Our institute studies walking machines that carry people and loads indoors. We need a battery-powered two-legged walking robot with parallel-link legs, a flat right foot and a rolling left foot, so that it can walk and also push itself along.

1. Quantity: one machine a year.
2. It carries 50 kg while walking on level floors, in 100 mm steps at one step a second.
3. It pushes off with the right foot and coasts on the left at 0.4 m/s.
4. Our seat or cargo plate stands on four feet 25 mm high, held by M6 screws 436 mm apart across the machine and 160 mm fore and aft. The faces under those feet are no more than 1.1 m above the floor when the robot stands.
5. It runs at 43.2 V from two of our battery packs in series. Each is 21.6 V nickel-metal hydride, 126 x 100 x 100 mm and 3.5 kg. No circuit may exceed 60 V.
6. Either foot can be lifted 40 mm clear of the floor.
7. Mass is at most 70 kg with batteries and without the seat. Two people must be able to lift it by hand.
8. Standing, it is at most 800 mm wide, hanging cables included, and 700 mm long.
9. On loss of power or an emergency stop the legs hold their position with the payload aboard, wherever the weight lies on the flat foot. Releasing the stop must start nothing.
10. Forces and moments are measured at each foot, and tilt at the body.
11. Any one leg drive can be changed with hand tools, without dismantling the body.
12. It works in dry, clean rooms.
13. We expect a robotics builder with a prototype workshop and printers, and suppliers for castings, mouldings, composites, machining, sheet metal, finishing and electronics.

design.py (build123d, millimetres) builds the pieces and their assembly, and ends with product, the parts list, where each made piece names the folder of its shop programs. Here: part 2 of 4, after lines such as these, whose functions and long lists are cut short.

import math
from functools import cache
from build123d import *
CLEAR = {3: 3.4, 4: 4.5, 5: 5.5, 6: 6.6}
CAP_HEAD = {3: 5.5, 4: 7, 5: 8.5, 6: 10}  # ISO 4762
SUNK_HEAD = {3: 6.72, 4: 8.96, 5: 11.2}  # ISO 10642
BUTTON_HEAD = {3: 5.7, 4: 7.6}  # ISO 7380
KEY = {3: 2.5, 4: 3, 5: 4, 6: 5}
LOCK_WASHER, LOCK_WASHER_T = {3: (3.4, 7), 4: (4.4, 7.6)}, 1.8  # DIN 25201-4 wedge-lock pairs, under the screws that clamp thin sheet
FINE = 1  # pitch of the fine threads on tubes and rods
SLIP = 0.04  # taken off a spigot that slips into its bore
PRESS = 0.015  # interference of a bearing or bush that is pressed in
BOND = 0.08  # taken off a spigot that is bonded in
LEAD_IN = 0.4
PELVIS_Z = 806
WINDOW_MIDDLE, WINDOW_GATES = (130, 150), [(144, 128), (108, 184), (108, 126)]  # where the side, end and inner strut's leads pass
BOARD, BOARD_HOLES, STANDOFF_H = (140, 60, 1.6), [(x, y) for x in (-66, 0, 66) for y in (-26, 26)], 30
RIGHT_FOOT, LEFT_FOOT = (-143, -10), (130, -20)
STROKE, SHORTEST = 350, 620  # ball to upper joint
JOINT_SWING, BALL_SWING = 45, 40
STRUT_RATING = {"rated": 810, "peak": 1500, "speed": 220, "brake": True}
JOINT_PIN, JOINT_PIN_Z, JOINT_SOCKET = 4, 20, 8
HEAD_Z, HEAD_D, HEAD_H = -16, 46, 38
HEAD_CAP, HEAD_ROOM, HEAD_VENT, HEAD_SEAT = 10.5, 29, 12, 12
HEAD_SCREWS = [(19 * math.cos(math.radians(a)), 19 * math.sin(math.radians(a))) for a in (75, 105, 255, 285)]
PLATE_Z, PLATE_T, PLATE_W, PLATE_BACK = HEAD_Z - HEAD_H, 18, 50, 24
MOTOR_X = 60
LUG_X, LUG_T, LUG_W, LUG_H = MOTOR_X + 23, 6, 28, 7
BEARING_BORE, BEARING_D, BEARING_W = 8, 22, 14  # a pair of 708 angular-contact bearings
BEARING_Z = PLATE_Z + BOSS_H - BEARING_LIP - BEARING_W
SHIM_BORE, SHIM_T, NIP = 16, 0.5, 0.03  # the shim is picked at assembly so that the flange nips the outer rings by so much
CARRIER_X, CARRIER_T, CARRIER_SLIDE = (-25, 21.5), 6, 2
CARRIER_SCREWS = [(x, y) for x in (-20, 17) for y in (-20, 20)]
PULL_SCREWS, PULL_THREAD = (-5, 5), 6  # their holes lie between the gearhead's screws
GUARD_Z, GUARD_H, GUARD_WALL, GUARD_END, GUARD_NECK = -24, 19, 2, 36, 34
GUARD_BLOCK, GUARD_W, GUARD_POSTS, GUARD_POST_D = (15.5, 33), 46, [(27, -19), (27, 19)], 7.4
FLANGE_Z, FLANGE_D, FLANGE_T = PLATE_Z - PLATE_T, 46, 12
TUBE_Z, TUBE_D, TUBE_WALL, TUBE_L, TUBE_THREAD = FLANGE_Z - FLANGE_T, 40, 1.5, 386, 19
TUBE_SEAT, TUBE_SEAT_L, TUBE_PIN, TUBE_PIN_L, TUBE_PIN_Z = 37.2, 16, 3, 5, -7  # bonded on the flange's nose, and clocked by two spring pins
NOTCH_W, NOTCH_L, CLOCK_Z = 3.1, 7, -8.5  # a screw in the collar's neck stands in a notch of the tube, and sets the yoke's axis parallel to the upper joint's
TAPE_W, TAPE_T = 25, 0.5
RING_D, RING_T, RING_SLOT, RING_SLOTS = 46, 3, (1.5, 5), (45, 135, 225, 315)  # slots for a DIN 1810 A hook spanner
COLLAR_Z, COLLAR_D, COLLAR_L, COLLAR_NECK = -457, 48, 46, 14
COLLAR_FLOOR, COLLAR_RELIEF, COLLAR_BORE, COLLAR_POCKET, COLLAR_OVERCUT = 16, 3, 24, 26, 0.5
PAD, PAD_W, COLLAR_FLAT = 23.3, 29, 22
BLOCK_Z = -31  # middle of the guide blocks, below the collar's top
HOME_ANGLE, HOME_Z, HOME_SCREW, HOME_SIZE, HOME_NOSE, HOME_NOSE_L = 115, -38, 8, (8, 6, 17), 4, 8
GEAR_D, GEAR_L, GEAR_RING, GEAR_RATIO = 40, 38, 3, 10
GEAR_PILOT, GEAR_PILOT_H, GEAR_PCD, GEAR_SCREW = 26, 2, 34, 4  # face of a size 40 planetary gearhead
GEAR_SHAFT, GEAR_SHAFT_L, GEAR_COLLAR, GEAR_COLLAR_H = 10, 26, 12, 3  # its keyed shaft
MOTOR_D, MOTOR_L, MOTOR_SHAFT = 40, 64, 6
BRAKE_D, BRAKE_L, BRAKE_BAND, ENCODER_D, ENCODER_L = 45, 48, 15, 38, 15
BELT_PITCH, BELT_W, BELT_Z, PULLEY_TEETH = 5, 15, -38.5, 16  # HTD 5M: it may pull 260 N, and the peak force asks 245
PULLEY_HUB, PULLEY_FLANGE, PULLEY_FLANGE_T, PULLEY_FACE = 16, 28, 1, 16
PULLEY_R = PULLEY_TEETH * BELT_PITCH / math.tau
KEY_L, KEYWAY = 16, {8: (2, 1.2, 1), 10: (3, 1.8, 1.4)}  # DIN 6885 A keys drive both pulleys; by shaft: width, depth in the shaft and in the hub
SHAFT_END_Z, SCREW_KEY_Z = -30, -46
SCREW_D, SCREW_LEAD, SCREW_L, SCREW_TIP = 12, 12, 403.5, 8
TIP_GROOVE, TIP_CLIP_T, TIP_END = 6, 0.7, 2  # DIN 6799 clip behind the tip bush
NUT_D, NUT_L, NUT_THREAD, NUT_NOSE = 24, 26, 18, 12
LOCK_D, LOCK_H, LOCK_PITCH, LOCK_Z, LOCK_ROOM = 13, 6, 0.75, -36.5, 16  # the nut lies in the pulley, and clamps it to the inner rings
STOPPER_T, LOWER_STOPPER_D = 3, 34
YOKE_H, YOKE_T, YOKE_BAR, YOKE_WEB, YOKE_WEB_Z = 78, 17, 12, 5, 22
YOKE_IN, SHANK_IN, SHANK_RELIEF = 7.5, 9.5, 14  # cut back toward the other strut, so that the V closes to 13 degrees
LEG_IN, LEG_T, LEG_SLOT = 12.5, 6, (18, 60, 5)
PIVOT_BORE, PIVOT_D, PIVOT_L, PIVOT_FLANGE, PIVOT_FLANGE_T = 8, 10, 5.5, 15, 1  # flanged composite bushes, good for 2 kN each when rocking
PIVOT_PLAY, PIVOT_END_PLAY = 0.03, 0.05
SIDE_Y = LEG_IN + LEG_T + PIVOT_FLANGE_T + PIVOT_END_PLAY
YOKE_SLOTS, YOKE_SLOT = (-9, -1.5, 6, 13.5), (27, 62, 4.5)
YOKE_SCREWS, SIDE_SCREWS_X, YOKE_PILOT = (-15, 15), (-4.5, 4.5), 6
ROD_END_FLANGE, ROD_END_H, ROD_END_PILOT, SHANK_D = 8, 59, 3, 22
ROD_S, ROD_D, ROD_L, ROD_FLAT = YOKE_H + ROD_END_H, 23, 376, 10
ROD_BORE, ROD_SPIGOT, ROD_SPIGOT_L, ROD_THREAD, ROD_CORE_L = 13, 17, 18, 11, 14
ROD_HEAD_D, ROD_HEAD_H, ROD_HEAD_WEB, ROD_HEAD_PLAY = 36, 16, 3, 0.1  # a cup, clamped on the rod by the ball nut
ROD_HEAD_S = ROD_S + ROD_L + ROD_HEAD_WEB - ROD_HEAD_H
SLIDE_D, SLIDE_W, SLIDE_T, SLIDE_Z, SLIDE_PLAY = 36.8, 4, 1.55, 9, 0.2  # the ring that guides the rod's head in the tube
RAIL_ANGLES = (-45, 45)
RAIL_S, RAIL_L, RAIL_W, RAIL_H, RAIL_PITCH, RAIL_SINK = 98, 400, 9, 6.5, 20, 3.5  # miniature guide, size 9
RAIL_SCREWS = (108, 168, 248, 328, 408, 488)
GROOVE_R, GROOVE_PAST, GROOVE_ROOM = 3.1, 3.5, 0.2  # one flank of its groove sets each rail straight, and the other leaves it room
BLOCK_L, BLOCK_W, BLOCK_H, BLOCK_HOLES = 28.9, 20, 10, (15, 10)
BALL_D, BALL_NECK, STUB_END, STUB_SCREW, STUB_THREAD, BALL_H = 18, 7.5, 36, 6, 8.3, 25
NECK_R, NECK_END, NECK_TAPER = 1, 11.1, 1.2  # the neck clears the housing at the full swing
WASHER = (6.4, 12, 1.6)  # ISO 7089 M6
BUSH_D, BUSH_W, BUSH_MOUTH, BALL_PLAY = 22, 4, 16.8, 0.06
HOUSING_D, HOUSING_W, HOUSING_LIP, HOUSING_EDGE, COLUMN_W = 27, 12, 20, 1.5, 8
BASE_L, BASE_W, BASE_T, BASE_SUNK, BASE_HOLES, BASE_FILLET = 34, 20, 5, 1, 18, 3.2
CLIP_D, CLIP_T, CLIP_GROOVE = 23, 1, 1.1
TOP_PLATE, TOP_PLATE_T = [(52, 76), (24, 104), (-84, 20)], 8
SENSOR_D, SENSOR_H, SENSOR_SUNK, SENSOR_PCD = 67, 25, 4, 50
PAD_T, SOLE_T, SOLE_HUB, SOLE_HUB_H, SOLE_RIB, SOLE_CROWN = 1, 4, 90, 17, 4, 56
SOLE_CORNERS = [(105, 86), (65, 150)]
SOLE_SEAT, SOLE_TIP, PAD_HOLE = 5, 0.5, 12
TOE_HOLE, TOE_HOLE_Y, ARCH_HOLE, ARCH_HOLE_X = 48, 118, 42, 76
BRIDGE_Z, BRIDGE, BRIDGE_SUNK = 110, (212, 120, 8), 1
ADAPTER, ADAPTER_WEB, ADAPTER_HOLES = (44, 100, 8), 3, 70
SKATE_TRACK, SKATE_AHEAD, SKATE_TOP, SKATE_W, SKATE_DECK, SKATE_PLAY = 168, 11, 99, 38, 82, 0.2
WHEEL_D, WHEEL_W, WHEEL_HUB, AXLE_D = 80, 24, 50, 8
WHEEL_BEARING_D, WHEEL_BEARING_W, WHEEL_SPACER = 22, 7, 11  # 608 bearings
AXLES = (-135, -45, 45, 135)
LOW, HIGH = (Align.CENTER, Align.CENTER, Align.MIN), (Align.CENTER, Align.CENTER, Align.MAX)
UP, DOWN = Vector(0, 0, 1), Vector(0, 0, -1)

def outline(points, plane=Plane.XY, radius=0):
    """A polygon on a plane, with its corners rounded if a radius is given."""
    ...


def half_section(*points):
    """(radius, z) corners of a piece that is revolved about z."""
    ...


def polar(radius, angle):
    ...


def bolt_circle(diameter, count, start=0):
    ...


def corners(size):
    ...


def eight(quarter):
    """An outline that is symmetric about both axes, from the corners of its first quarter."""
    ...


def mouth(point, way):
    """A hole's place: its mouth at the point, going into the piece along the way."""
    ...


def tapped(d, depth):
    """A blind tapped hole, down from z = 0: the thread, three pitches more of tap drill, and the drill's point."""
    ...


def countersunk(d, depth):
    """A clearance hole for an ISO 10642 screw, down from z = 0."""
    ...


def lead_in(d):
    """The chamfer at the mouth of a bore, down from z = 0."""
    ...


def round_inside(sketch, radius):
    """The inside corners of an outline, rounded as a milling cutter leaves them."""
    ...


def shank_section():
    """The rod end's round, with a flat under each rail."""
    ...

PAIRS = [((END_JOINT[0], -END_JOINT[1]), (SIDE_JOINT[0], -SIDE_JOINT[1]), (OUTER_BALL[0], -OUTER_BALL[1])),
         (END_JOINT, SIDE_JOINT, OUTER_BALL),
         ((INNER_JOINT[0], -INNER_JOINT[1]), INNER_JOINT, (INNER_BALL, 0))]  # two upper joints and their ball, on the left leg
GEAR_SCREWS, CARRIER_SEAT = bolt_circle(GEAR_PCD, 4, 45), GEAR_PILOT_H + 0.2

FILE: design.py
def make_lock_ring():
    with BuildPart() as ring:
        revolve(half_section((TUBE_D / 2, 0), (RING_D / 2, 0), (RING_D / 2, RING_T - 0.5), (RING_D / 2 - 0.5, RING_T), (TUBE_D / 2, RING_T)), Axis.Z)
        with BuildSketch(), Locations(*[Rot(0, 0, angle) * Pos(RING_D / 2 + 1, 0) for angle in RING_SLOTS]):
            RectangleRounded(2 * RING_SLOT[0] + 2, RING_SLOT[1], 1.5)
        extrude(amount=RING_T, mode=Mode.SUBTRACT)
    return ring.part


BLOCK_SCREWS = [Rot(0, 0, a) * mouth((PAD, v, BLOCK_Z + z), (-1, 0, 0)) for a in RAIL_ANGLES for v, z in corners(BLOCK_HOLES)]
CLOCK_SCREW = mouth((COLLAR_D / 2, 0, CLOCK_Z), (-1, 0, 0))
HOME = Plane((*polar(COLLAR_FLAT, HOME_ANGLE), HOME_Z), x_dir=polar(1, HOME_ANGLE + 90), z_dir=polar(1, HOME_ANGLE)).location


def make_guide_collar():
    with BuildPart() as collar:
        with BuildSketch(mode=Mode.PRIVATE) as plan:
            Circle(COLLAR_D / 2)
            Rectangle(2 * COLLAR_FLAT, 2 * COLLAR_FLAT, mode=Mode.INTERSECT)  # flats that pass the other collar
            with PolarLocations(COLLAR_FLAT, 1, HOME_ANGLE):  # seat of the home sensor
                Rectangle(COLLAR_D, COLLAR_D, align=(Align.MIN, Align.CENTER), mode=Mode.SUBTRACT)
            with PolarLocations(PAD, 2, RAIL_ANGLES[0], 180):
                Rectangle(COLLAR_D, COLLAR_D, align=(Align.MIN, Align.CENTER), mode=Mode.SUBTRACT)
            pad = [Vector(u, v).rotate(Axis.Z, RAIL_ANGLES[1]) for u, v in ((PAD, -PAD_W / 2), (PAD, PAD_W / 2), (0, PAD_W / 2))]
            add(outline([*[(p.X, p.Y) for p in pad], *[(p.X, -p.Y) for p in pad[::-1]]], radius=3))  # a pad over each guide block
        with BuildSketch(Plane.XY.offset(-COLLAR_L)):
            add(round_inside(plan.sketch, 4.2))
        extrude(amount=COLLAR_L)
        revolve(half_section((COLLAR_D / 2, 0), (COLLAR_D, 0), (COLLAR_D, -COLLAR_NECK), (COLLAR_D / 2, -COLLAR_NECK)), Axis.Z, mode=Mode.SUBTRACT)
        Cylinder(COLLAR_D / 2, COLLAR_NECK - COLLAR_OVERCUT, align=HIGH)
        Cylinder(TUBE_D / 2, COLLAR_FLOOR, align=HIGH, mode=Mode.SUBTRACT)
        with Locations((0, 0, -COLLAR_FLOOR)):
            Cylinder(TUBE_D / 2 + 0.2, COLLAR_RELIEF, align=LOW, mode=Mode.SUBTRACT)
        with BuildSketch(Plane.XY.offset(-COLLAR_L)):
            Circle(COLLAR_BORE / 2)
            with PolarLocations(ROD_FLAT + BLOCK_H, 2, RAIL_ANGLES[0], 180):
                RectangleRounded(BLOCK_H + 2, COLLAR_POCKET, 3.1, align=(Align.MAX, Align.CENTER))
        extrude(amount=COLLAR_L - COLLAR_FLOOR + COLLAR_OVERCUT, mode=Mode.SUBTRACT)
        with Locations(*BLOCK_SCREWS):  # the blocks float in these holes until the rod has been run to and fro
            Hole(CLEAR[3] / 2, PAD - ROD_FLAT - BLOCK_H + 1)
        with Locations(CLOCK_SCREW):
            Hole(1.5, COLLAR_D / 4)
        with Locations(HOME):
            Hole(HOME_NOSE / 2, COLLAR_FLAT / 2)
        with Locations(HOME * Pos(0, HOME_SCREW)):
            add(tapped(3, 7), mode=Mode.SUBTRACT)
    return collar.part


def make_home_sensor():
    """It looks along -z at the black rod, and sees the bright rod end in the last 12 mm of the stroke."""
    with BuildPart() as sensor:
        with Locations((0, HOME_SCREW / 2)):
            Box(HOME_SIZE[0], HOME_SIZE[2], HOME_SIZE[1], align=LOW)
        Cylinder(HOME_NOSE / 2 - 0.05, HOME_NOSE_L, align=HIGH)
        with Locations((0, HOME_SCREW)):
            Hole(CLEAR[3] / 2)
    return sensor.part


MOTOR_Z = -GEAR_L - GEAR_RING
BRAKE_Z = MOTOR_Z - MOTOR_L
ENCODER_Z = BRAKE_Z - BRAKE_L
SHAFT_PLAY = 0.03
LEAD_Z, ENCODER_LEAD_Z = BRAKE_Z - 14, ENCODER_Z - 8


def make_gearhead():
    pilot, bore = (GEAR_PILOT - SLIP) / 2, GEAR_COLLAR / 2
    with BuildPart() as case:
        revolve(half_section((bore, GEAR_PILOT_H), (pilot, GEAR_PILOT_H), (pilot, 0), (GEAR_D / 2, 0), (GEAR_D / 2, -GEAR_L), (16, -GEAR_L), (16, -20), (bore, -20)), Axis.Z)
        with Locations(*GEAR_SCREWS):
            Hole(GEAR_SCREW / 2, 8)
    return case.part


def make_gearhead_flange():
    with BuildPart() as flange:
        Cylinder(GEAR_D / 2, GEAR_RING, align=HIGH)
        Hole(MOTOR_SHAFT)
    return flange.part


def key_place(shaft, z):
    """The middle of a keyway's floor, on the +x side of an upright shaft."""
    return Plane((shaft / 2 - KEYWAY[shaft][1], 0, z), x_dir=UP, z_dir=(1, 0, 0)).location


def make_parallel_key(shaft):
    width = KEYWAY[shaft][0]
    with BuildPart() as key:
        with BuildSketch():
            SlotOverall(KEY_L, width)
        extrude(amount=width)
    return key.part


def make_gearhead_shaft():
    r, journal = (GEAR_SHAFT - 0.02) / 2, GEAR_COLLAR / 2 - SHAFT_PLAY
    with BuildPart() as shaft:
        revolve(half_section((0, GEAR_SHAFT_L), (r - LEAD_IN, GEAR_SHAFT_L), (r, GEAR_SHAFT_L - LEAD_IN), (r, GEAR_COLLAR_H), (journal, GEAR_COLLAR_H), (journal, -20.05), (15, -20.05), (15, -30), (0, -30)), Axis.Z)
        with Locations(key_place(GEAR_SHAFT, BELT_Z - PLATE_Z)):
            add(make_parallel_key(GEAR_SHAFT), mode=Mode.SUBTRACT)
    return shaft.part


def make_motor_stator():
    r = MOTOR_SHAFT / 2
    with BuildPart() as stator:
        revolve(half_section((r, 0), (MOTOR_D / 2, 0), (MOTOR_D / 2, -MOTOR_L), (r, -MOTOR_L), (r, 8 - MOTOR_L), (16, 8 - MOTOR_L), (16, -8), (r, -8)), Axis.Z)
    return stator.part


def make_motor_rotor():
    r, sun, tail = MOTOR_SHAFT / 2 - SHAFT_PLAY, -31 - MOTOR_Z, -MOTOR_L - BRAKE_L - 10
    with BuildPart() as rotor:
        revolve(half_section((0, sun), (5, sun), (5, 1), (r, 1), (r, -8.05), (15, -8.05), (15, 8.05 - MOTOR_L), (r, 8.05 - MOTOR_L), (r, tail), (0, tail)), Axis.Z)
    return rotor.part


def make_brake():
    with BuildPart() as brake:
        revolve(half_section((4, 0), (BRAKE_D / 2, 0), (BRAKE_D / 2, -BRAKE_BAND), (BRAKE_D / 2 - 1, -BRAKE_BAND - 1), (BRAKE_D / 2 - 1, -BRAKE_L), (4, -BRAKE_L)), Axis.Z)
        with Locations((0, BRAKE_D / 2 - 2, LEAD_Z - BRAKE_Z)):  # outlet of the motor and brake leads
            Box(14, 7, 6)
        with Locations((0, 0, -5)), PolarLocations(BRAKE_D / 2, 3, 30):
            Cylinder(2, 3, rotation=(0, 90, 0), mode=Mode.SUBTRACT)
    return brake.part


def make_encoder():
    with BuildPart() as encoder:
        revolve(half_section((4, 0), (ENCODER_D / 2, 0), (ENCODER_D / 2, 1.5 - ENCODER_L), (ENCODER_D / 2 - 1.5, -ENCODER_L), (0, -ENCODER_L), (0, -12), (4, -12)), Axis.Z)
        with Locations((0, ENCODER_D / 2 - 1, ENCODER_LEAD_Z - ENCODER_Z)):  # socket
            Box(20, 12, 9)
    return encoder.part


PULLEY_TIP, BELT_BACK, GROOVE_DEEP = PULLEY_R - 0.57, PULLEY_R + 1.17, 2.16
PULLEY_SET_SCREW = 4  # length of the M3 screw that keeps the motor pulley on its shaft


def pulley(bore, seat):  # round HTD grooves and teeth are drawn with straight flanks
    """The middle of its teeth lies at z = 0, and its hub reaches down to the seat."""
    groove = [(PULLEY_TIP + h, s * w) for s in (-1, 1) for h, w in ((0.2, 1.7), (-1.3, 1.35), (-GROOVE_DEEP, 0.6))[::-s]]
    key_width, _, key_depth = KEYWAY[bore]
    with BuildPart() as wheel:
        with BuildSketch():
            Circle(PULLEY_TIP)
            with PolarLocations(0, PULLEY_TEETH):
                add(outline(groove), mode=Mode.SUBTRACT)
        extrude(amount=PULLEY_FACE / 2, both=True)
        Cylinder(PULLEY_HUB / 2, -seat, align=HIGH)
        Hole(bore / 2)
        Box(bore / 2 + key_depth, key_width, -2 * seat, align=(Align.MIN, Align.CENTER, Align.CENTER), mode=Mode.SUBTRACT)
    return wheel.part


def make_screw_pulley():
    seat = BEARING_Z + BEARING_W - BELT_Z
    with BuildPart() as wheel:
        add(pulley(BEARING_BORE, seat))
        with Locations((0, 0, seat)):  # only the inner ring is touched
            add(bearing_ring(LOCK_D, BEARING_D, 0.5), mode=Mode.SUBTRACT)
        with Locations((0, 0, LOCK_Z - BELT_Z)):
            Cylinder(LOCK_ROOM / 2, PULLEY_FACE, align=LOW, mode=Mode.SUBTRACT)
    return wheel.part


def make_motor_pulley():
    with BuildPart() as wheel:
        add(pulley(GEAR_SHAFT, PLATE_Z + GEAR_COLLAR_H - BELT_Z))
        with Locations((0, 0, -PULLEY_FACE / 2 - PULLEY_FLANGE_T), (0, 0, PULLEY_FACE / 2)):
            add(bearing_ring(PULLEY_HUB - 1, PULLEY_FLANGE, PULLEY_FLANGE_T))
        with Locations(mouth((0, PULLEY_TIP, 0), (0, -1, 0))):
            Hole(1.5, PULLEY_TIP)
    return wheel.part


BELT_TEETH = round(2 * MOTOR_X / BELT_PITCH) + PULLEY_TEETH


def belt_point(s, r):
    """The point that lies s along the belt's pitch line, clockwise from the top of the screw's pulley, at r from the line of centres."""
    half = BELT_TEETH * BELT_PITCH / 2
    s %= 2 * half
    if s >= half:
        x, y = belt_point(s - half, r)
        return MOTOR_X - x, -y
    if s < MOTOR_X:
        return s, r
    x, y = polar(r, 90 - math.degrees((s - MOTOR_X) / PULLEY_R))
    return MOTOR_X + x, y


def make_belt():
    tooth = [(s * u, h) for s in (-1, 1) for u, h in ((1.45, 0.06), (1.15, -1.25), (0.5, -2))[::-s]]
    with BuildPart() as belt:
        with BuildSketch():
            with Locations((MOTOR_X / 2, 0)):
                SlotCenterToCenter(MOTOR_X, 2 * BELT_BACK)
            add(outline([belt_point(k * BELT_PITCH + u, PULLEY_TIP + h) for k in range(BELT_TEETH) for u, h in tooth]), mode=Mode.SUBTRACT)
        extrude(amount=BELT_W / 2, both=True)
    return belt.part


def bearing_ring(inside, outside, width, edge=0):
    with BuildPart() as ring:
        Cylinder(outside / 2, width, align=LOW)
        if edge:
            chamfer(ring.edges().filter_by(GeomType.CIRCLE), edge)
        Hole(inside / 2)
    return ring.part


def make_screw_bearing_inner():  # the pair is drawn as one inner and one outer ring
    return bearing_ring(BEARING_BORE, 13.4, BEARING_W)


def make_screw_bearing_outer():
    return bearing_ring(13.5, BEARING_D, BEARING_W)


def make_shim():
    return bearing_ring(SHIM_BORE, BEARING_D - 0.2, SHIM_T)


def make_lock_nut():
    with BuildPart() as nut:
        Cylinder(LOCK_D / 2, LOCK_H, align=LOW)
        Hole(BEARING_BORE / 2)
        with Locations((0, 0, LOCK_H)), PolarLocations(LOCK_D / 2, 4):
            Box(3, 2.5, 3, align=HIGH, mode=Mode.SUBTRACT)
    return nut.part


TIP_CLIP_Z = -SCREW_L - SCREW_TIP - TIP_CLIP_T


def make_ball_screw():  # its groove is drawn as a plain shank
    end, journal, tip = SHAFT_END_Z - BEARING_Z, BEARING_BORE / 2, (SCREW_TIP - 2 * SLIP) / 2
    with BuildPart() as screw:
        revolve(half_section((0, end), (journal - LEAD_IN, end), (journal, end - LEAD_IN), (journal, 0), (SCREW_D / 2, 0),
                             (SCREW_D / 2, -SCREW_L), (tip, -SCREW_L), (tip, -SCREW_L - SCREW_TIP - TIP_END), (0, -SCREW_L - SCREW_TIP - TIP_END)), Axis.Z)
        with Locations((0, 0, TIP_CLIP_Z)):
            add(bearing_ring(TIP_GROOVE, SCREW_D, TIP_CLIP_T + 0.05), mode=Mode.SUBTRACT)
        with Locations(key_place(BEARING_BORE, SCREW_KEY_Z - BEARING_Z)):
            add(make_parallel_key(BEARING_BORE), mode=Mode.SUBTRACT)
    return screw.part


def make_ball_nut():
    bore = SCREW_D / 2 + 0.05
    with BuildPart() as nut:
        revolve(half_section((bore, NUT_L), (NUT_D / 2, NUT_L), (NUT_D / 2, 0), (NUT_THREAD / 2, 0), (NUT_THREAD / 2, 0.6 - NUT_NOSE), (NUT_THREAD / 2 - 0.6, -NUT_NOSE), (bore, -NUT_NOSE)), Axis.Z)
        with Locations((0, 0, 4)), PolarLocations(NUT_D / 2, 2):  # spanner flats
            Box(2, NUT_D, 8, align=LOW, mode=Mode.SUBTRACT)
    return nut.part


TIP_BUSH_D, TIP_BUSH_L = ROD_BORE - 0.3, SCREW_TIP - 0.2


def make_tip_bush():  # free on the screw's tip and in the rod
    r = TIP_BUSH_D / 2
    with BuildPart() as bush:
        revolve(half_section((SCREW_TIP / 2, 0), (r, 0), (r, 1 - TIP_BUSH_L), (r - 1, -TIP_BUSH_L), (SCREW_TIP / 2, -TIP_BUSH_L)), Axis.Z)
    return bush.part


def make_tip_clip():  # DIN 6799, size 6
    with BuildPart() as clip:
        Cylinder(TIP_GROOVE, TIP_CLIP_T, align=LOW)
        Hole(TIP_GROOVE / 2)
        Box(TIP_GROOVE, 0.85 * TIP_GROOVE, TIP_CLIP_T, align=(Align.MIN, Align.CENTER, Align.MIN), mode=Mode.SUBTRACT)
    return clip.part


def make_upper_stopper():
    with BuildPart() as stopper:
        Cylinder(NUT_D / 2, STOPPER_T, align=LOW)
        Hole(SCREW_D / 2 + 1)
    return stopper.part


def make_lower_stopper():  # open toward the rails
    with BuildPart() as stopper:
        Cylinder(LOWER_STOPPER_D / 2, STOPPER_T, align=HIGH)
        Hole(ROD_D / 2 + 0.5)
        with Locations((-1, 0)):
            Box(LOWER_STOPPER_D, LOWER_STOPPER_D, 2 * STOPPER_T, align=(Align.MIN, Align.CENTER, Align.CENTER), mode=Mode.SUBTRACT)
    return stopper.part


SLIDE_SEAT = SLIDE_D - 2 * SLIDE_T


def make_rod_head():  # it comes off with the ball nut, and the collar and guide blocks after it
    with BuildPart() as head:
        Cylinder(ROD_HEAD_D / 2, ROD_HEAD_H, align=LOW)
        chamfer(head.edges().sort_by(Axis.Z)[-1], 1)
        Hole((NUT_THREAD + 2 * ROD_HEAD_PLAY) / 2)
        with Locations(mouth((0, 0, 0), UP)):
            Hole((ROD_D + ROD_HEAD_PLAY) / 2, ROD_HEAD_H - ROD_HEAD_WEB)
            add(lead_in(ROD_D + ROD_HEAD_PLAY), mode=Mode.SUBTRACT)
        with Locations((0, 0, SLIDE_Z)):
            add(bearing_ring(SLIDE_SEAT, SLIDE_D, SLIDE_W + SLIDE_PLAY), mode=Mode.SUBTRACT)
    return head.part


def make_slide_ring():
    with BuildPart() as ring:
        add(bearing_ring(SLIDE_SEAT, SLIDE_D, SLIDE_W))
        Box(SLIDE_D, 2, SLIDE_W, align=(Align.MIN, Align.CENTER, Align.MIN), mode=Mode.SUBTRACT)
    return ring.part


def rail_groove(plane):
    """A rail's groove: along x from the rod's lower shoulder, past which it runs out."""
    start, end = -2 * GROOVE_R, RAIL_S + RAIL_L + GROOVE_PAST - ROD_S
    datum, free = -RAIL_W / 2, RAIL_W / 2 + GROOVE_ROOM
    return outline([(start, datum), (end, datum), (end, free), (start, free)], plane, GROOVE_R)


def make_rod():
    """Its grooves face +x and +y."""
    spigot, tip, r = (ROD_SPIGOT - BOND) / 2, ROD_SPIGOT_L - 1, ROD_D / 2
    with BuildPart() as rod:
        revolve(half_section((ROD_BORE / 2, -tip), (spigot - LEAD_IN, -tip), (spigot, LEAD_IN - tip), (spigot, 0), (r, 0), (r, ROD_L - LEAD_IN), (r - LEAD_IN, ROD_L), (ROD_BORE / 2, ROD_L)), Axis.Z)
        with Locations((0, 0, ROD_L)):  # thread for the ball nut
            Hole(NUT_THREAD / 2, ROD_THREAD)
            Hole((NUT_THREAD - FINE) / 2, ROD_CORE_L)
        for angle in (0, 90):
            extrude(rail_groove(Plane(polar(ROD_FLAT, angle), x_dir=UP, z_dir=polar(1, angle))), r, dir=polar(1, angle), mode=Mode.SUBTRACT)
        with Locations(*[Rot(0, 0, a) * mouth((ROD_FLAT, 0, s - ROD_S), (-1, 0, 0)) for a in (0, 90) for s in RAIL_SCREWS[1:]]):
            Hole(1.5, ROD_FLAT - 4)
    return rod.part


def make_rod_end():
    with BuildPart() as end:
        extrude(outline([(x, y) for s, x in ((-1, -YOKE_IN), (1, YOKE_T / 2)) for y in (-LEG_IN - LEG_T, SIDE_Y + LEG_T)[::s]], radius=1), ROD_END_FLANGE)
        with BuildSketch(Plane.XY.offset(ROD_END_FLANGE)):
            add(shank_section())
        extrude(amount=ROD_END_H - ROD_END_FLANGE)
        with Locations((-SHANK_IN, 0, ROD_END_FLANGE)):
            Box(SHANK_D, SHANK_D, SHANK_RELIEF, align=(Align.MAX, Align.CENTER, Align.MIN), mode=Mode.SUBTRACT)
        Cylinder((YOKE_PILOT - SLIP) / 2, ROD_END_PILOT, align=HIGH)
        chamfer(end.edges().sort_by(Axis.Z)[0], LEAD_IN)
        with Locations((0, 0, ROD_END_H)):
            Hole(ROD_SPIGOT / 2, ROD_SPIGOT_L)
            add(lead_in(ROD_SPIGOT), mode=Mode.SUBTRACT)
        with Locations(*[(0, y, ROD_END_FLANGE) for y in YOKE_SCREWS]):
            Hole(CLEAR[4] / 2, ROD_END_FLANGE)
        with Locations(*[Rot(0, 0, a) * mouth((ROD_FLAT, 0, RAIL_SCREWS[0] - YOKE_H), (-1, 0, 0)) for a in RAIL_ANGLES]):
            add(tapped(3, 4.5), mode=Mode.SUBTRACT)
    return end.part


def rail_section(play=0):
    """The rail seen along z: its seat on x = 0, a ball track in each side."""
    w, waist = RAIL_W / 2 + play, RAIL_W / 2 - 0.8 + play
    side = [(-play, w), (3, w), (4, waist), (5.2, w), (RAIL_H + play, w)]
    return outline([*side, *[(x, -y) for x, y in side[::-1]]])


def make_guide_rail():
    with BuildPart() as rail:
        extrude(rail_section(), RAIL_L)
        with Locations(*[mouth((RAIL_H, 0, z), (-1, 0, 0)) for z in range(RAIL_PITCH // 2, RAIL_L, RAIL_PITCH)]):
            Hole(3, RAIL_SINK)
        with Locations(*[mouth((RAIL_H, 0, s - RAIL_S), (-1, 0, 0)) for s in RAIL_SCREWS]):  # the spare holes end at their counterbores
            Hole(1.75)
    return rail.part


def make_guide_block():
    with BuildPart() as block:
        with Locations((BLOCK_H, 0)):
            Box(BLOCK_H - 2, BLOCK_W, BLOCK_L, align=(Align.MAX, Align.CENTER, Align.CENTER))
        extrude(rail_section(0.04), BLOCK_L, both=True, mode=Mode.SUBTRACT)
        with Locations(*[mouth((BLOCK_H, y, z), (-1, 0, 0)) for y, z in corners(BLOCK_HOLES)]):
            Hole(1.5, 3.2)
    return block.part


def leg_side(outward=1):
    """A yoke's leg seen along the stubs: round at the pivot, with a lightening slot."""
    low, high, width = LEG_SLOT
    with BuildSketch(mode=Mode.PRIVATE) as blank:
        Circle(YOKE_T / 2)
        add(outline([(outward * x, z) for x, z in ((-YOKE_IN, 0), (YOKE_T / 2, 0), (YOKE_T / 2, YOKE_H), (-YOKE_IN, YOKE_H))]))
    with BuildSketch() as side:
        add(blank.face().fillet_2d(4.2, [v for v in blank.vertices() if 1 < v.Y < YOKE_T / 2]))
        Circle(PIVOT_D / 2, mode=Mode.SUBTRACT)
        with Locations((0, (low + high) / 2)):
            SlotOverall(high - low, width, rotation=90, mode=Mode.SUBTRACT)
    return side.sketch


SIDE_SCREW_Z = YOKE_H - YOKE_BAR / 2
YOKE_CORNER = 3.2


def make_yoke():
    low, high, width = YOKE_SLOT
    with BuildPart() as yoke:
        with BuildSketch(Plane.XZ.offset(LEG_IN)):
            add(leg_side())
        extrude(amount=LEG_T)
        with BuildSketch(Plane.YZ.offset(-YOKE_IN)):  # top bar, with a fillet to the leg
            with Locations((-LEG_IN, YOKE_H)):
                Rectangle(LEG_IN + SIDE_Y, YOKE_BAR, align=(Align.MIN, Align.MAX))
            with Locations((-LEG_IN, YOKE_H - YOKE_BAR)):
                Rectangle(YOKE_CORNER, YOKE_CORNER, align=(Align.MIN, Align.MAX))
            with Locations((YOKE_CORNER - LEG_IN, YOKE_H - YOKE_BAR - YOKE_CORNER)):
                Circle(YOKE_CORNER, mode=Mode.SUBTRACT)
        extrude(amount=YOKE_IN + YOKE_T / 2)
        with BuildSketch(Plane.YZ.offset(YOKE_T / 2)):  # slotted web, on the side away from the other yoke
            with Locations((-LEG_IN, YOKE_WEB_Z)):
                Rectangle(LEG_IN + SIDE_Y, YOKE_H - YOKE_WEB_Z, align=Align.MIN)
                Rectangle(YOKE_CORNER, YOKE_CORNER, align=(Align.MIN, Align.MAX))
            with Locations((YOKE_CORNER - LEG_IN, YOKE_WEB_Z - YOKE_CORNER)):
                Circle(YOKE_CORNER, mode=Mode.SUBTRACT)
            with Locations(*[(y, (low + high) / 2) for y in YOKE_SLOTS]):
                SlotOverall(high - low, width, rotation=90, mode=Mode.SUBTRACT)
        extrude(amount=-YOKE_WEB)
        with Locations(mouth((0, -LEG_IN - LEG_T, 0), (0, 1, 0))):
            add(lead_in(PIVOT_D), mode=Mode.SUBTRACT)
        with Locations((0, 0, YOKE_H)):
            Hole(YOKE_PILOT / 2, YOKE_BAR + 1)
        with Locations(*[(0, y, YOKE_H) for y in YOKE_SCREWS]):
            add(tapped(4, 9.5), mode=Mode.SUBTRACT)
        with Locations(*[mouth((x, SIDE_Y, SIDE_SCREW_Z), (0, -1, 0)) for x in SIDE_SCREWS_X]):
            add(tapped(3, 7.5), mode=Mode.SUBTRACT)
    return yoke.part


def make_yoke_side():
    with BuildPart() as side:
        extrude(leg_side(-1), LEG_T, dir=DOWN)
        add(lead_in(PIVOT_D), mode=Mode.SUBTRACT)
        with Locations(*[(x, SIDE_SCREW_Z) for x in SIDE_SCREWS_X]):
            Hole(CLEAR[3] / 2)
    return side.part


def make_pivot_bush():
    """Its flange lies on z = 0; it is sold oversize, and drawn so."""
    r, body, end = PIVOT_BORE / 2, (PIVOT_D + PRESS) / 2, PIVOT_FLANGE_T - PIVOT_L
    with BuildPart() as bush:
        revolve(half_section((r, PIVOT_FLANGE_T), (PIVOT_FLANGE / 2, PIVOT_FLANGE_T), (PIVOT_FLANGE / 2, 0), (body, 0), (body, end + 0.6), (body - 0.2, end), (r, end)), Axis.Z)
    return bush.part


def make_pivot_washer():
    return bearing_ring(*WASHER)


# ---------------------------------------------------------------- lower joint and feet

BALL_SHOULDER = SIDE_Y + LEG_T + PIVOT_FLANGE_T + PIVOT_END_PLAY  # the nuts tighten on it, and leave the yokes free
BALL_R, STUB_D = (BALL_D - BALL_PLAY) / 2, PIVOT_BORE - PIVOT_PLAY


def make_ball():
    half = [(BALL_NECK / 2, NECK_END), (STUB_D / 2, NECK_END + NECK_TAPER), (STUB_D / 2, BALL_SHOULDER - LEAD_IN / 2), (STUB_D / 2 - LEAD_IN / 2, BALL_SHOULDER),
            (STUB_SCREW / 2, BALL_SHOULDER), (STUB_SCREW / 2, STUB_END - 0.7), (STUB_SCREW / 2 - 0.7, STUB_END), (0, STUB_END)]
    with BuildPart() as ball:
        revolve(half_section(*half, *[(r, -z) for r, z in half[::-1]]), Axis.Z)
        Sphere(BALL_R)
        fillet([edge for edge in ball.edges().filter_by(GeomType.CIRCLE) if abs(edge.radius - BALL_NECK / 2) < 0.01 and abs(edge.arc_center.Z) < BALL_R], NECK_R)
    return ball.part


def make_bush_half():
    with BuildPart() as bush:
        Cylinder((BUSH_D - SLIP) / 2, BUSH_W, align=LOW)
        Sphere(BALL_D / 2, mode=Mode.SUBTRACT)
        Hole(BUSH_MOUTH / 2)
    return bush.part


def make_ball_housing():
    """The stubs lie along y; the bush goes in from -y."""
    r, foot = HOUSING_D / 2, -BALL_H - BASE_SUNK
    with BuildPart() as housing:
        Cylinder(r, HOUSING_W, rotation=(90, 0, 0))
        chamfer(housing.edges().filter_by(GeomType.CIRCLE), HOUSING_EDGE)
        with BuildSketch(Plane.XZ):  # the column, with a fillet to the base
            Rectangle(HOUSING_D, -foot, align=(Align.CENTER, Align.MAX))
            with Locations((0, foot + BASE_T)):
                Rectangle(HOUSING_D + 2 * BASE_FILLET, BASE_FILLET, align=(Align.CENTER, Align.MIN))
            with Locations(*[(s * (r + BASE_FILLET), foot + BASE_T + BASE_FILLET) for s in (-1, 1)]):
                Circle(BASE_FILLET, mode=Mode.SUBTRACT)
        extrude(amount=COLUMN_W / 2, both=True)
        with BuildSketch(Plane.XY.offset(foot)):
            RectangleRounded(BASE_L, BASE_W, 3.5)
        extrude(amount=BASE_T)
        with Locations(mouth((0, -HOUSING_W / 2, 0), (0, 1, 0))):
            Hole(HOUSING_LIP / 2)
            Hole(BUSH_D / 2, HOUSING_W / 2 + BUSH_W)
            add(lead_in(BUSH_D), mode=Mode.SUBTRACT)
        with Locations((0, CLIP_GROOVE / 2 - BUSH_W - CLIP_T, 0)):
            Cylinder(CLIP_D / 2, CLIP_GROOVE, rotation=(90, 0, 0), mode=Mode.SUBTRACT)
        with Locations(*[mouth((s * BASE_HOLES / 2, 0, foot), UP) for s in (-1, 1)]):
            add(tapped(4, 10.5), mode=Mode.SUBTRACT)
    return housing.part


def make_retaining_ring():
    with BuildPart() as ring:
        Cylinder(CLIP_D / 2, CLIP_T, align=LOW)
        Hole(HOUSING_LIP / 2)
        with Locations((CLIP_D / 2, 0)):
            Box(6, 5, 2 * CLIP_T, mode=Mode.SUBTRACT)
    return ring.part


HOUSINGS = [Plane(ball, x_dir=(b[0] - a[0], b[1] - a[1]), z_dir=UP).location for a, b, ball in PAIRS]
HOUSING_SCREWS = [tuple((place * Pos(s * BASE_HOLES / 2, 0)).position)[:2] for place in HOUSINGS for s in (-1, 1)]
SENSOR_TOP_SCREWS, SENSOR_BOTTOM_SCREWS = bolt_circle(SENSOR_PCD, 8), bolt_circle(SENSOR_PCD, 4, 45)


def make_foot_plate():
    with BuildPart() as plate:
        extrude(outline([*TOP_PLATE, *[(x, -y) for x, y in TOP_PLATE[::-1]]], radius=3), -TOP_PLATE_T)
        with BuildSketch(), Locations(*HOUSINGS):
            RectangleRounded(BASE_L + 0.1, BASE_W + 0.1, 3.5)
        extrude(amount=-BASE_SUNK, mode=Mode.SUBTRACT)
        with Locations(mouth((0, 0, -TOP_PLATE_T), UP)):
            Hole(SENSOR_D / 2, SENSOR_SUNK)
            add(lead_in(SENSOR_D), mode=Mode.SUBTRACT)
        with Locations(*SENSOR_TOP_SCREWS):
            Hole(CLEAR[4] / 2)
        with Locations(*[mouth((x, y, -TOP_PLATE_T), UP) for x, y in HOUSING_SCREWS]):
            add(countersunk(4, TOP_PLATE_T), mode=Mode.SUBTRACT)
    return plate.part


SENSOR_LEAD_Z = 16.5


def make_force_sensor():
    with BuildPart() as sensor:
        Cylinder((SENSOR_D - SLIP) / 2, SENSOR_H, align=LOW)
        chamfer(sensor.edges().filter_by(GeomType.CIRCLE), LEAD_IN)
        with Locations((0, SENSOR_D / 2, SENSOR_LEAD_Z)):  # cable outlet
            Cylinder(3.5, 12, rotation=(90, 0, 0))
        with Locations(*[(x, y, SENSOR_H) for x, y in SENSOR_TOP_SCREWS]):
            Hole(2, 8)
        with Locations(*[mouth(point, UP) for point in SENSOR_BOTTOM_SCREWS]):
            Hole(2.5, 9)
    return sensor.part


SOLE_REACH = math.hypot(*SOLE_CORNERS[1])

def make_sole():
    with BuildPart() as sole:
        with BuildSketch(mode=Mode.PRIVATE) as star:  # the hub, and a rib to each corner
            Circle(SOLE_HUB / 2)
            for x, y in eight(SOLE_CORNERS)[:4]:
                Rectangle(2 * SOLE_REACH + 10, SOLE_RIB, rotation=math.degrees(math.atan2(y, x)))
        extrude(round_inside(star.sketch, 4.2), SOLE_HUB_H)
        revolve(half_section((0, 0), (SOLE_REACH + 2, 0), (SOLE_REACH + 2, SOLE_T + SOLE_TIP), (SOLE_CROWN, SOLE_HUB_H), (0, SOLE_HUB_H)), Axis.Z, mode=Mode.INTERSECT)
        extrude(outline(eight(SOLE_CORNERS)), SOLE_HUB_H, mode=Mode.INTERSECT)
        extrude(outline(eight(SOLE_CORNERS)), SOLE_T)
        with Locations((0, 0, SOLE_HUB_H)):
            Hole(SENSOR_D / 2, SOLE_HUB_H - SOLE_SEAT)
            add(lead_in(SENSOR_D), mode=Mode.SUBTRACT)
        with GridLocations(0, 2 * TOE_HOLE_Y, 1, 2):
            Hole(TOE_HOLE / 2)
        with GridLocations(2 * ARCH_HOLE_X, 0, 2, 1):
            Hole(ARCH_HOLE / 2)
        with Locations(*[mouth(point, UP) for point in SENSOR_BOTTOM_SCREWS]):
            add(countersunk(5, SOLE_SEAT), mode=Mode.SUBTRACT)
    return sole.part


def make_sole_pad():
    with BuildPart() as pad:
        with BuildSketch():
            add(outline(eight(SOLE_CORNERS)))
            offset(amount=-2, kind=Kind.INTERSECTION)
            with GridLocations(0, 2 * TOE_HOLE_Y, 1, 2):
                Circle(TOE_HOLE / 2, mode=Mode.SUBTRACT)
            with Locations(*SENSOR_BOTTOM_SCREWS):  # the sole's screws stay in reach
                Circle(PAD_HOLE / 2, mode=Mode.SUBTRACT)
        extrude(amount=PAD_T)
    return pad.part


SKATE_SCREWS = corners((SKATE_TRACK, ADAPTER_HOLES))


def make_skate_bridge():
    with BuildPart() as bridge:
        extrude(outline(eight([(BRIDGE[0] / 2, BRIDGE[1] / 2)]), radius=2), -BRIDGE[2])
        Hole(SENSOR_D / 2, BRIDGE_SUNK)
        with Locations(*SKATE_SCREWS):
            add(countersunk(5, BRIDGE[2]), mode=Mode.SUBTRACT)
        with Locations(*[mouth((x, y, -BRIDGE[2]), UP) for x, y in SENSOR_BOTTOM_SCREWS]):
            add(countersunk(5, BRIDGE[2]), mode=Mode.SUBTRACT)
    return bridge.part


def make_skate_adapter():
    with BuildPart() as adapter:
        Box(*ADAPTER, align=HIGH)
        with Locations((0, 0, -ADAPTER_WEB)):
            Box(SKATE_W + SKATE_PLAY, ADAPTER[1], ADAPTER[2], align=HIGH, mode=Mode.SUBTRACT)
        with GridLocations(0, ADAPTER_HOLES, 1, 2):
            Hole(CLEAR[5] / 2)
    return adapter.part


SKATE_GAP, SKATE_SIDE = WHEEL_W / 2 + 0.6, 4
SKATE_HOLES = [SKATE_AHEAD + s * ADAPTER_HOLES / 2 for s in (-1, 1)]


def make_skate_frame():
    """It stands on the floor with its toe toward -y."""
    axle_z = WHEEL_D / 2
    with BuildPart() as frame:
        with BuildSketch(Plane.YZ.offset(SKATE_GAP)):  # side plate: a sloping nose and tail, scalloped between the axles
            with BuildLine():
                Polyline((-142, 49), (-88, SKATE_DECK), (118, SKATE_DECK), (143, 48), (135, 29))
                Spline((135, 29), (90, 36), (45, 28), (0, 37), (-45, 28), (-90, 35), (-135, 29))
                Line((-135, 29), (-142, 49))
            make_face()
            with Locations((AXLES[0], axle_z), (AXLES[-1], axle_z)):
                Circle(12)
            with Locations((92, 57)):
                Ellipse(11, 5, rotation=-10, mode=Mode.SUBTRACT)
            with Locations((48, 70), (-52, 72)):
                Ellipse(15, 3, mode=Mode.SUBTRACT)
        extrude(amount=SKATE_SIDE)
        with BuildSketch(Plane.YZ.offset(SKATE_GAP + SKATE_SIDE)):  # arched rib from toe to heel
            with BuildLine():
                Spline((-122, 42), (-50, 64), (30, 63), (122, 40))
                Line((122, 40), (122, 36))
                Spline((122, 36), (30, 53), (-50, 57), (-122, 38))
                Line((-122, 38), (-122, 42))
            make_face()
        extrude(amount=2.5)
        with Locations(*[mouth((WHEEL_W / 2, y, axle_z), (1, 0, 0)) for y in AXLES]):  # bosses that bear on the inner rings
            Cylinder(WHEEL_SPACER / 2, 1, align=HIGH)
        mirror(about=Plane.YZ)
        with BuildSketch(Plane.XY.offset(SKATE_DECK)):  # deck, flared under the toe
            add(outline(eight([(SKATE_W / 2, 88)])))
            with Locations((0, 88)):
                Rectangle(SKATE_W, 64)
            add(outline([(s * x, y) for s in (-1, 1) for x, y in [(SKATE_W / 2, -40), (29, -62), (26, -88), (14, -98)][::s]]))
        extrude(amount=3)
        with Locations((0, 0, SKATE_DECK)):  # spine, toe block, posts and the rail that took the boot
            with Locations((0, 20)):
                Box(20, 190, SKATE_TOP - SKATE_DECK, align=LOW)
            for y, length in ((-68, 32), (18, 12), (108, 16)):
                with Locations((0, y)):
                    Box(SKATE_W, length, SKATE_TOP - SKATE_DECK, align=LOW)
        with Locations((0, 16, SKATE_TOP)):
            Box(SKATE_W, 200, 3, align=HIGH)
        with Locations(*[(0, y, axle_z - 2) for y in (-90, 0, 90)]):  # webs between the wheels
            Box(2 * SKATE_GAP, 4, SKATE_DECK - axle_z + 2, align=LOW)
        with Locations(*[mouth((0, y, axle_z), (1, 0, 0)) for y in AXLES]):
            Hole(AXLE_D / 2)
        with Locations(*[(0, y, SKATE_TOP) for y in SKATE_HOLES]):
            Hole(2.5, 12)
    return frame.part


def make_skate_latch():
    with BuildPart() as latch:
        with Locations((0, 0, SKATE_DECK + 3)):
            for y, length in ((-20, 64), (62, 76)):
                with Locations((-13, y), (13, y)):
                    Box(6, length, SKATE_TOP - SKATE_DECK - 6, align=LOW)
    return latch.part


def make_skate_lever():
    with BuildPart() as lever:
        extrude(outline([(116, 85), (140, 85), (166, 76), (180, 52), (188, 54), (186, 86), (204, 108), (232, 118), (230, 126), (190, 124), (160, 108), (116, 99)], Plane.YZ), 11, both=True)
        with Locations(mouth((0, 182, 106), (1, 0, 0))):
            Hole(6)
    return lever.part


AXLE_HEAD, AXLE_L = [(5, 2.4), (6.5, 1), (6.5, 0)], 30


def make_skate_axle():
    with BuildPart() as axle:
        add(screw(AXLE_D - SLIP, AXLE_L, [*AXLE_HEAD, ((AXLE_D - SLIP) / 2, 0)], 4, 2.4))
        with Locations(mouth((0, 0, -AXLE_L), UP)):
            Hole(2.5, 12)
    return axle.part


def make_axle_screw():
    return screw(5, 12, [*AXLE_HEAD, (2.5, 0)], 4, 2.4)


def make_wheel_hub():
    w, seat = WHEEL_W / 2, WHEEL_BEARING_D / 2 - PRESS
    half = [(WHEEL_HUB / 2, w - 1), (WHEEL_HUB / 2 - 3, w - 1), (WHEEL_HUB / 2 - 4, w - 6), (14, w - 6), (13.5, w), (seat, w), (seat, w - WHEEL_BEARING_W), (seat - 1.5, w - WHEEL_BEARING_W)]
    with BuildPart() as hub:
        revolve(half_section(*half, *[(r, -z) for r, z in half[::-1]]), Axis.Z)
        with PolarLocations(17.5, 10):
            Hole(3)
    return hub.part


def make_wheel_bearing_inner():
    return bearing_ring(AXLE_D, 12.5, WHEEL_BEARING_W)


def make_wheel_bearing_outer():
    return bearing_ring(13, WHEEL_BEARING_D, WHEEL_BEARING_W, 0.3)


def make_wheel_spacer():
    return bearing_ring(AXLE_D + 0.1, WHEEL_SPACER, WHEEL_W - 2 * WHEEL_BEARING_W)


def make_wheel_tyre():
    with BuildPart() as tyre:
        with BuildSketch(Plane.XZ):
            with Locations((WHEEL_HUB / 2, 0)):
                Ellipse((WHEEL_D - WHEEL_HUB) / 2, WHEEL_W / 2 - 0.6)
            Rectangle(WHEEL_HUB, WHEEL_D, mode=Mode.SUBTRACT)
        revolve(axis=Axis.Z)
    return tyre.part


# ---------------------------------------------------------------- standard parts

def screw(d, length, head, key, top):
    """A screw with the given half section of its head, and a hexagon socket in its top."""
    with BuildPart() as part:
        revolve(half_section((0, top), *head, (d / 2, -length), (0, -length)), Axis.Z)
        with BuildSketch(Plane.XY.offset(top)):
            RegularPolygon(key / 2, 6, major_radius=False)
        extrude(amount=-0.4 * d, mode=Mode.SUBTRACT)
    return part.part


def make_cap_screw(d, length):
    r = CAP_HEAD[d] / 2
    return screw(d, length, [(r, d), (r, 0), (d / 2, 0)], KEY[d], d)


def make_button_screw(d, length):
    r = BUTTON_HEAD[d] / 2
    return screw(d, length, [(0.45 * r, 0.55 * d), (0.82 * r, 0.32 * d), (r, 0.09 * d), (r, 0), (d / 2, 0)], KEY[d] - 0.5, 0.55 * d)


def make_sunk_screw(d, length):
    r = SUNK_HEAD[d] / 2
    return screw(d, length, [(r, 0), (d / 2, d / 2 - r)], KEY[d] - 0.5, 0)


def make_set_screw(d, length):
    return screw(d, length, [(d / 2, 0)], d / 2, 0)


def make_spring_pin(d, length):  # ISO 8752, as it sits in its hole
    with BuildPart() as pin:
        Cylinder(d / 2, length, align=LOW)
        chamfer(pin.edges().filter_by(GeomType.CIRCLE), 0.1 * d)
        Hole(0.3 * d)
        Box(d / 8, d, length, align=(Align.CENTER, Align.MIN, Align.MIN), mode=Mode.SUBTRACT)
    return pin.part


def make_lock_washer(d):  # the glued pair is drawn as one plain ring
    return bearing_ring(*LOCK_WASHER[d], LOCK_WASHER_T)


def make_pivot_nut():  # ISO 7040 M6
    with BuildPart() as nut:
        with BuildSketch():
            RegularPolygon(5, 6, major_radius=False)
        extrude(amount=5.2)
        with Locations((0, 0, 5.2)):
            Cone(4.7, 4, 1.8, align=LOW)
        Hole(3)
    return nut.part


def make_standoff():
    with BuildPart() as standoff:
        with BuildSketch():
            RegularPolygon(2.75, 6, major_radius=False)
        extrude(amount=STANDOFF_H)
        Cylinder(1.5, 6, align=HIGH)
        with Locations((0, 0, STANDOFF_H)):
            Hole(1.5, 7)
    return standoff.part


# ---------------------------------------------------------------- where the copies go, and in what order

PLACES, BODIES = {}, {"pelvis": []}
JOINTS, LOOPS, COUPLES, STOPS, JOINS, DRIVES, ORDER, WHEELS, STRUTS = [], [], [], [], [], [], [], [], []
FEET = {"right": Vector(*RIGHT_FOOT, PAD_T + SOLE_SEAT), "left": Vector(*LEFT_FOOT, BRIDGE_Z - BRIDGE_SUNK)}  # undersides of the force sensors
PLATE_OVER_SENSOR = SENSOR_H - SENSOR_SUNK + TOP_PLATE_T
ACROSS, AFT = Vector(1, 0, 0), Vector(0, 1, 0)


class Build:
    """A sub-assembly. Places and ways are given in its frame, and its copies belong to its body."""

    def __init__(self, name, body, frame=Location(), steps=None):
        self.name, self.body, self.frame, self.steps = name, body, frame, [] if steps is None else steps

    def on(self, body, frame=None):
        """The same sub-assembly, going on with another body or frame."""
        return Build(self.name, body, self.frame if frame is None else frame, self.steps)

    def point(self, *xyz):
        return (self.frame * Pos(*xyz)).position

    def way(self, way):
        return self.point(way) - self.frame.position

    def place(self, name, *places):
        known = PLACES.setdefault(name, [])
        copies = [f"{name}-{len(known) + k + 1}" for k in range(len(places))]
        known.extend(self.frame * place for place in places)
        BODIES.setdefault(self.body, []).extend(copies)
        return copies

    def step(self, copies, way=UP, travel=60):
        self.steps.append({"put": copies, "from": self.way(way), "travel": travel} if self.steps else {"put": copies})
        return copies[0]

    def fit(self, name, *places, way=UP, travel=60):
        return self.step(self.place(name, *places), way, travel)

    def screw(self, name, *places, travel=None):
        """Screws that go in along their common axis."""
        length = float(name.split("x")[-1])
        return self.fit(name, *places, way=Plane(places[0]).z_dir, travel=travel or length + 2)

    def wind(self, name, *places):
        """Belts, tapes and strips, which are laid round where they stay."""
        copies = self.place(name, *places)
        self.steps.append({"put": copies, "in_place": "wound"})
        return copies[0]

    def take(self, other, way=UP, travel=60):
        ORDER.append({"group": other.name, "steps": other.steps})
        self.step(["@" + other.name], way, travel)


def level(point, z):
    return Vector(*tuple(point)[:2], z)


def at(z, points=((0, 0),), way=DOWN):
    """Places at one height, for pieces or screws that go in along the way."""
    return [mouth((x, y, z), way) for x, y in points]


def hinge(name, on, moves, point, axis, posed=None):
    swing = {} if posed is None else {"range": [round(s * JOINT_SWING - posed, 1) for s in (-1, 1)]}
    JOINTS.append({"name": name, "type": "hinge", "on": on, "moves": moves, "at": point, "axis": axis, **swing})


def ball_bearing(build, name, shaft_body, place, way, seat):
    """Its outer ring is pressed into the seat, and its inner ring goes with the shaft."""
    outer = build.place(name + " outer", place)
    build.step(outer + build.on(shaft_body).place(name + " inner", place), way, 15)
    JOINS.append([outer[0], seat, "press"])


def build_strut(n, joint, ball, other, motor_out):
    """Strut n, from its upper joint to its ball; other is the upper joint of the pair's other strut."""
    length, up, base = (joint - ball).length, (joint - ball).normalized(), (other - joint).normalized()
    normal = up.cross(base).normalized()
    away = up.cross(normal)
    rod = Build(f"strut {n}", f"rod {n}", Plane(ball, x_dir=away, z_dir=up).location)
    case = rod.on(f"case {n}", Plane(joint, x_dir=away if motor_out else -away, z_dir=up).location)
    collar = case.on(case.body, rod.frame * Pos(0, 0, length + COLLAR_Z))
    spindle, pinion, rotor = (case.on(f"{name} {n}") for name in ("screw", "gearhead", "rotor"))

    # The rod, with its yoke, rails and collar
    yoke = rod.fit("Yoke", Pos())
    JOINS.append([rod.fit("Pivot bush", mouth((0, -LEG_IN - LEG_T, 0), AFT), way=-AFT, travel=15), yoke, "press"])
    rod_end = rod.fit("Rod end", Pos(0, 0, YOKE_H))
    rod.screw("Cap screw M4x16", *[Pos(0, y, YOKE_H + ROD_END_FLANGE) for y in YOKE_SCREWS], travel=70)
    tube = rod.fit("Rod", Pos(0, 0, ROD_S) * Rot(0, 0, RAIL_ANGLES[0]))
    for angle in RAIL_ANGLES:
        side, out = Rot(0, 0, angle), Vector(polar(1, angle))
        rod.fit("Guide rail", side * Pos(ROD_FLAT, 0, RAIL_S), way=out, travel=30)
        rod.screw("Cap screw M3x6", *[side * mouth((ROD_FLAT + RAIL_H - RAIL_SINK, 0, s), -ACROSS) for s in RAIL_SCREWS])
        collar.fit("Guide block", side * Pos(ROD_FLAT, 0, BLOCK_Z), travel=RAIL_L)
    guide = collar.fit("Guide collar", Pos(), travel=RAIL_L + 40)
    collar.screw("Button screw M3x6", *BLOCK_SCREWS[:4])
    collar.screw("Button screw M3x6", *BLOCK_SCREWS[4:])
    collar.fit("Home sensor", HOME, way=Plane(HOME).z_dir, travel=20)
    collar.screw("Cap screw M3x12", HOME * Pos(0, HOME_SCREW, HOME_SIZE[1]))
    rod_head = rod.fit("Rod head", Pos(0, 0, ROD_HEAD_S))
    rod.wind("Slide ring", Pos(0, 0, ROD_HEAD_S + SLIDE_Z + SLIDE_PLAY / 2))

    # The ball screw, its tube and its bearings
    drive = Build(f"ball screw {n}", spindle.body, case.frame)
    screw_shaft = drive.place("Ball screw", Pos(0, 0, BEARING_Z))
    nut = drive.on(rod.body, rod.frame).place("Ball nut", Pos(0, 0, ROD_HEAD_S + ROD_HEAD_H))
    drive.step(screw_shaft + nut)
    drive.fit("Tip bush", Pos(0, 0, BEARING_Z - SCREW_L - 0.1), way=DOWN, travel=15)
    clip = drive.fit("Tip clip", Pos(0, 0, BEARING_Z + TIP_CLIP_Z), way=-ACROSS, travel=15)
    rod.take(drive, travel=SCREW_L + 20)
    lower_stop = rod.fit("Lower stopper", Pos(0, 0, ROD_HEAD_S), way=-ACROSS, travel=30)
    upper_stop = rod.fit("Upper stopper", Pos(0, 0, ROD_HEAD_S + ROD_HEAD_H + NUT_L), travel=STROKE)
    casing = Build(f"tube {n}", case.body, case.frame)
    outer = casing.on(case.body, collar.frame).fit("Outer tube", Pos(0, 0, TUBE_Z - COLLAR_Z))
    casing.fit("Lock ring", Pos(0, 0, COLLAR_Z), way=DOWN, travel=20)
    flange = casing.fit("Tube flange", Pos(0, 0, FLANGE_Z), travel=20)
    for out in (-AFT, AFT):
        JOINS.append([casing.fit("Spring pin 3x5", mouth(out * (TUBE_D / 2 - 0.1) + UP * (TUBE_Z + TUBE_PIN_Z), out), way=out, travel=10), flange, "press"])
    tape = casing.wind("Tube tape", Pos(0, 0, TUBE_Z - TAPE_W))
    case.take(casing, travel=TUBE_L + 70)
    collar.screw("Button screw M3x5", CLOCK_SCREW)
    shoulder = Pos(0, 0, BEARING_Z)
    case.fit("Shim", shoulder * Pos(0, 0, -SHIM_T))
    case.step(case.place("Screw bearing outer", shoulder) + spindle.place("Screw bearing inner", shoulder))
    spindle.fit("Screw key", key_place(BEARING_BORE, SCREW_KEY_Z), way=ACROSS, travel=15)
    case.fit("Motor plate", Pos(0, 0, PLATE_Z))
    screw_pulley = spindle.fit("Screw pulley", Pos(0, 0, BELT_Z), travel=30)
    spindle.fit("Lock nut", Pos(0, 0, LOCK_Z), travel=20)

    # The motor set and the belt; the leads face the nearest window of the pelvis floor
    window = Vector(math.copysign(WINDOW_MIDDLE[0], joint.X), math.copysign(WINDOW_MIDDLE[1], joint.Y), PELVIS_Z)
    face = Pos(MOTOR_X, 0, PLATE_Z)
    turned = face * Rot(0, 0, 0 if case.way(AFT).dot(window - joint) > 0 else 180)
    case.fit("Motor carrier", face, travel=30)
    case.screw("Cap screw M3x12", *at(PLATE_Z + CARRIER_T, [(MOTOR_X + x, y) for x, y in CARRIER_SCREWS]))
    case.screw("Cap screw M3x12", *[mouth((LUG_X + LUG_T, y, PLATE_Z + CARRIER_T / 2), -ACROSS) for y in PULL_SCREWS])
    fixed = [case.place(name, turned * Pos(0, 0, z))[0] for name, z in (("Motor stator", MOTOR_Z), ("Gearhead", 0), ("Gearhead flange", -GEAR_L), ("Brake", BRAKE_Z), ("Encoder", ENCODER_Z))]
    moving = rotor.place("Motor rotor", face * Pos(0, 0, MOTOR_Z)) + pinion.place("Gearhead shaft", face)
    case.step(fixed + moving, DOWN, 50)
    case.screw("Sunk screw M4x12", *[face * place for place in at(CARRIER_T, GEAR_SCREWS)])
    pinion.fit("Parallel key", Pos(MOTOR_X, 0) * key_place(GEAR_SHAFT, BELT_Z), way=ACROSS, travel=10)
    motor_pulley = pinion.fit("Motor pulley", Pos(MOTOR_X, 0, BELT_Z), travel=30)
    pinion.screw("Set screw M3x4", mouth((MOTOR_X, GEAR_SHAFT / 2 + PULLEY_SET_SCREW, BELT_Z), -AFT), travel=25)
    belt = case.wind("Belt", Pos(0, 0, BELT_Z))  # an endless belt, slipped over the plain pulley and tightened by the pull screws

    # The head, the guard and the universal joint
    head = case.fit("Strut head", Pos(0, 0, HEAD_Z), travel=40)
    case.screw("Cap screw M3x50", *at(HEAD_Z - HEAD_SEAT, HEAD_SCREWS), travel=65)
    case.fit("Belt guard", Pos(0, 0, GUARD_Z), travel=45)
    case.screw("Cap screw M3x35", *at(GUARD_Z, GUARD_POSTS))
    upright = Plane(joint, x_dir=base, z_dir=UP).location
    cross = case.on(f"cross {n}", Plane(joint, x_dir=base, z_dir=normal.cross(base) * math.copysign(1, normal.cross(base).Z)).location)
    case.step(case.place("Joint yoke", Plane((0, 0, 0), x_dir=AFT, z_dir=DOWN).location) + cross.place("Joint cross", Pos()) + case.on("pelvis", upright).place("Joint yoke", Pos()), UP, 30)
    pin = case.fit("Spring pin 4x40", mouth((-20, 0, -JOINT_PIN_Z), -ACROSS), way=-ACROSS, travel=45)

    JOINS.extend([[tube, rod_end, "glue"], [outer, flange, "glue"], [tape, outer, "glue"], [lower_stop, rod_head, "glue"], [upper_stop, nut[0], "glue"],
                  [clip, screw_shaft[0], "snap"], [pin, head, "press"]])
    shortest, longest = SHORTEST - length, SHORTEST + STROKE - length
    hinge(f"roll {n}", "pelvis", cross.body, joint, base, math.degrees(math.asin(UP.cross(cross.way(UP)).dot(base))))
    # Toward its motor a strut's belt guard meets the pelvis at 37 degrees, which the feet's travel never asks; the range is the joint's own
    hinge(f"pitch {n}", cross.body, case.body, joint, normal, math.degrees(math.asin(up.dot(base))))
    # The whole stroke is free when a leg's six struts run together; run alone, a strut tilts the foot until links meet
    JOINTS.append({"name": f"strut {n}", "type": "slide", "on": case.body, "moves": rod.body, "at": joint, "axis": -up, "range": [shortest, longest]})
    for shaft, x in ((spindle, 0), (pinion, MOTOR_X), (rotor, MOTOR_X)):
        hinge(shaft.body, case.body, shaft.body, case.point(x, 0, PLATE_Z), up)
    STOPS.extend([{"joint": f"strut {n}", "at": shortest, "between": [upper_stop, flange]}, {"joint": f"strut {n}", "at": longest, "between": [lower_stop, guide]}])
    COUPLES.extend([{"follows": spindle.body, "drive": f"strut {n}", "ratio": 360 / SCREW_LEAD, "between": screw_shaft + nut, "unit": True},
                    {"follows": pinion.body, "drive": spindle.body, "between": [motor_pulley, screw_pulley], "belt": belt},
                    {"follows": rotor.body, "drive": pinion.body, "ratio": GEAR_RATIO, "between": moving, "unit": True}])
    DRIVES.append({"joint": f"strut {n}", "by": [fixed[0], moving[0]], **STRUT_RATING})
    STRUTS.append({"n": n, "joint": joint, "ball": ball, "case": case, "collar": collar, "motor": case.on(case.body, case.frame * turned), "window": window})
    return rod


def build_pair(name, foot_body, joints, ball, housing_place, motor_out):
    """Two struts on one ball."""
    first, second = (build_strut(len(STRUTS) + 1, a, ball, b, motor_out) for a, b in (joints, joints[::-1]))
    stubs = first.way(AFT)
    seat = Build(name + " housing", foot_body, housing_place)
    housing = seat.fit("Ball housing", Pos())
    seat.fit("Bush half", mouth((0, 0, 0), -AFT), way=-AFT, travel=20)
    seat.on(name, Location()).fit("Ball", mouth(ball, stubs), way=seat.way(-AFT), travel=50)
    seat.fit("Bush half", mouth((0, 0, 0), AFT), way=-AFT, travel=40)
    ring = seat.fit("Retaining ring", mouth((0, -BUSH_W, 0), AFT), way=-AFT, travel=40)
    JOINS.append([ring, housing, "snap"])

    pair = Build(name + " pair", name, first.frame)
    pair.take(first)
    pair.take(seat, AFT, 60)
    pair.take(second, AFT, 70)
    for rod in (first, second):
        side = Build(rod.name + " side", rod.body, rod.frame)
        plate = side.fit("Yoke side", Plane((0, SIDE_Y + LEG_T, 0), x_dir=-ACROSS, z_dir=AFT).location)
        JOINS.append([side.fit("Pivot bush", mouth((0, SIDE_Y + LEG_T, 0), -AFT), way=AFT, travel=15), plate, "press"])
        end = pair.on(rod.body, rod.frame)
        end.take(side, AFT, 20)
        end.screw("Button screw M3x12", *[mouth((x, SIDE_Y + LEG_T, SIDE_SCREW_Z), -AFT) for x in SIDE_SCREWS_X])
        end.on(name).fit("Pivot washer", mouth((0, BALL_SHOULDER, 0), -AFT), way=AFT, travel=15)
        end.on(name).fit("Pivot nut", mouth((0, BALL_SHOULDER + WASHER[2], 0), -AFT), way=AFT, travel=10)
    hinge(name + " stubs", first.body, name, ball, stubs)
    LOOPS.append({"between": [second.body, name], "at": ball, "axis": stubs})
    return pair
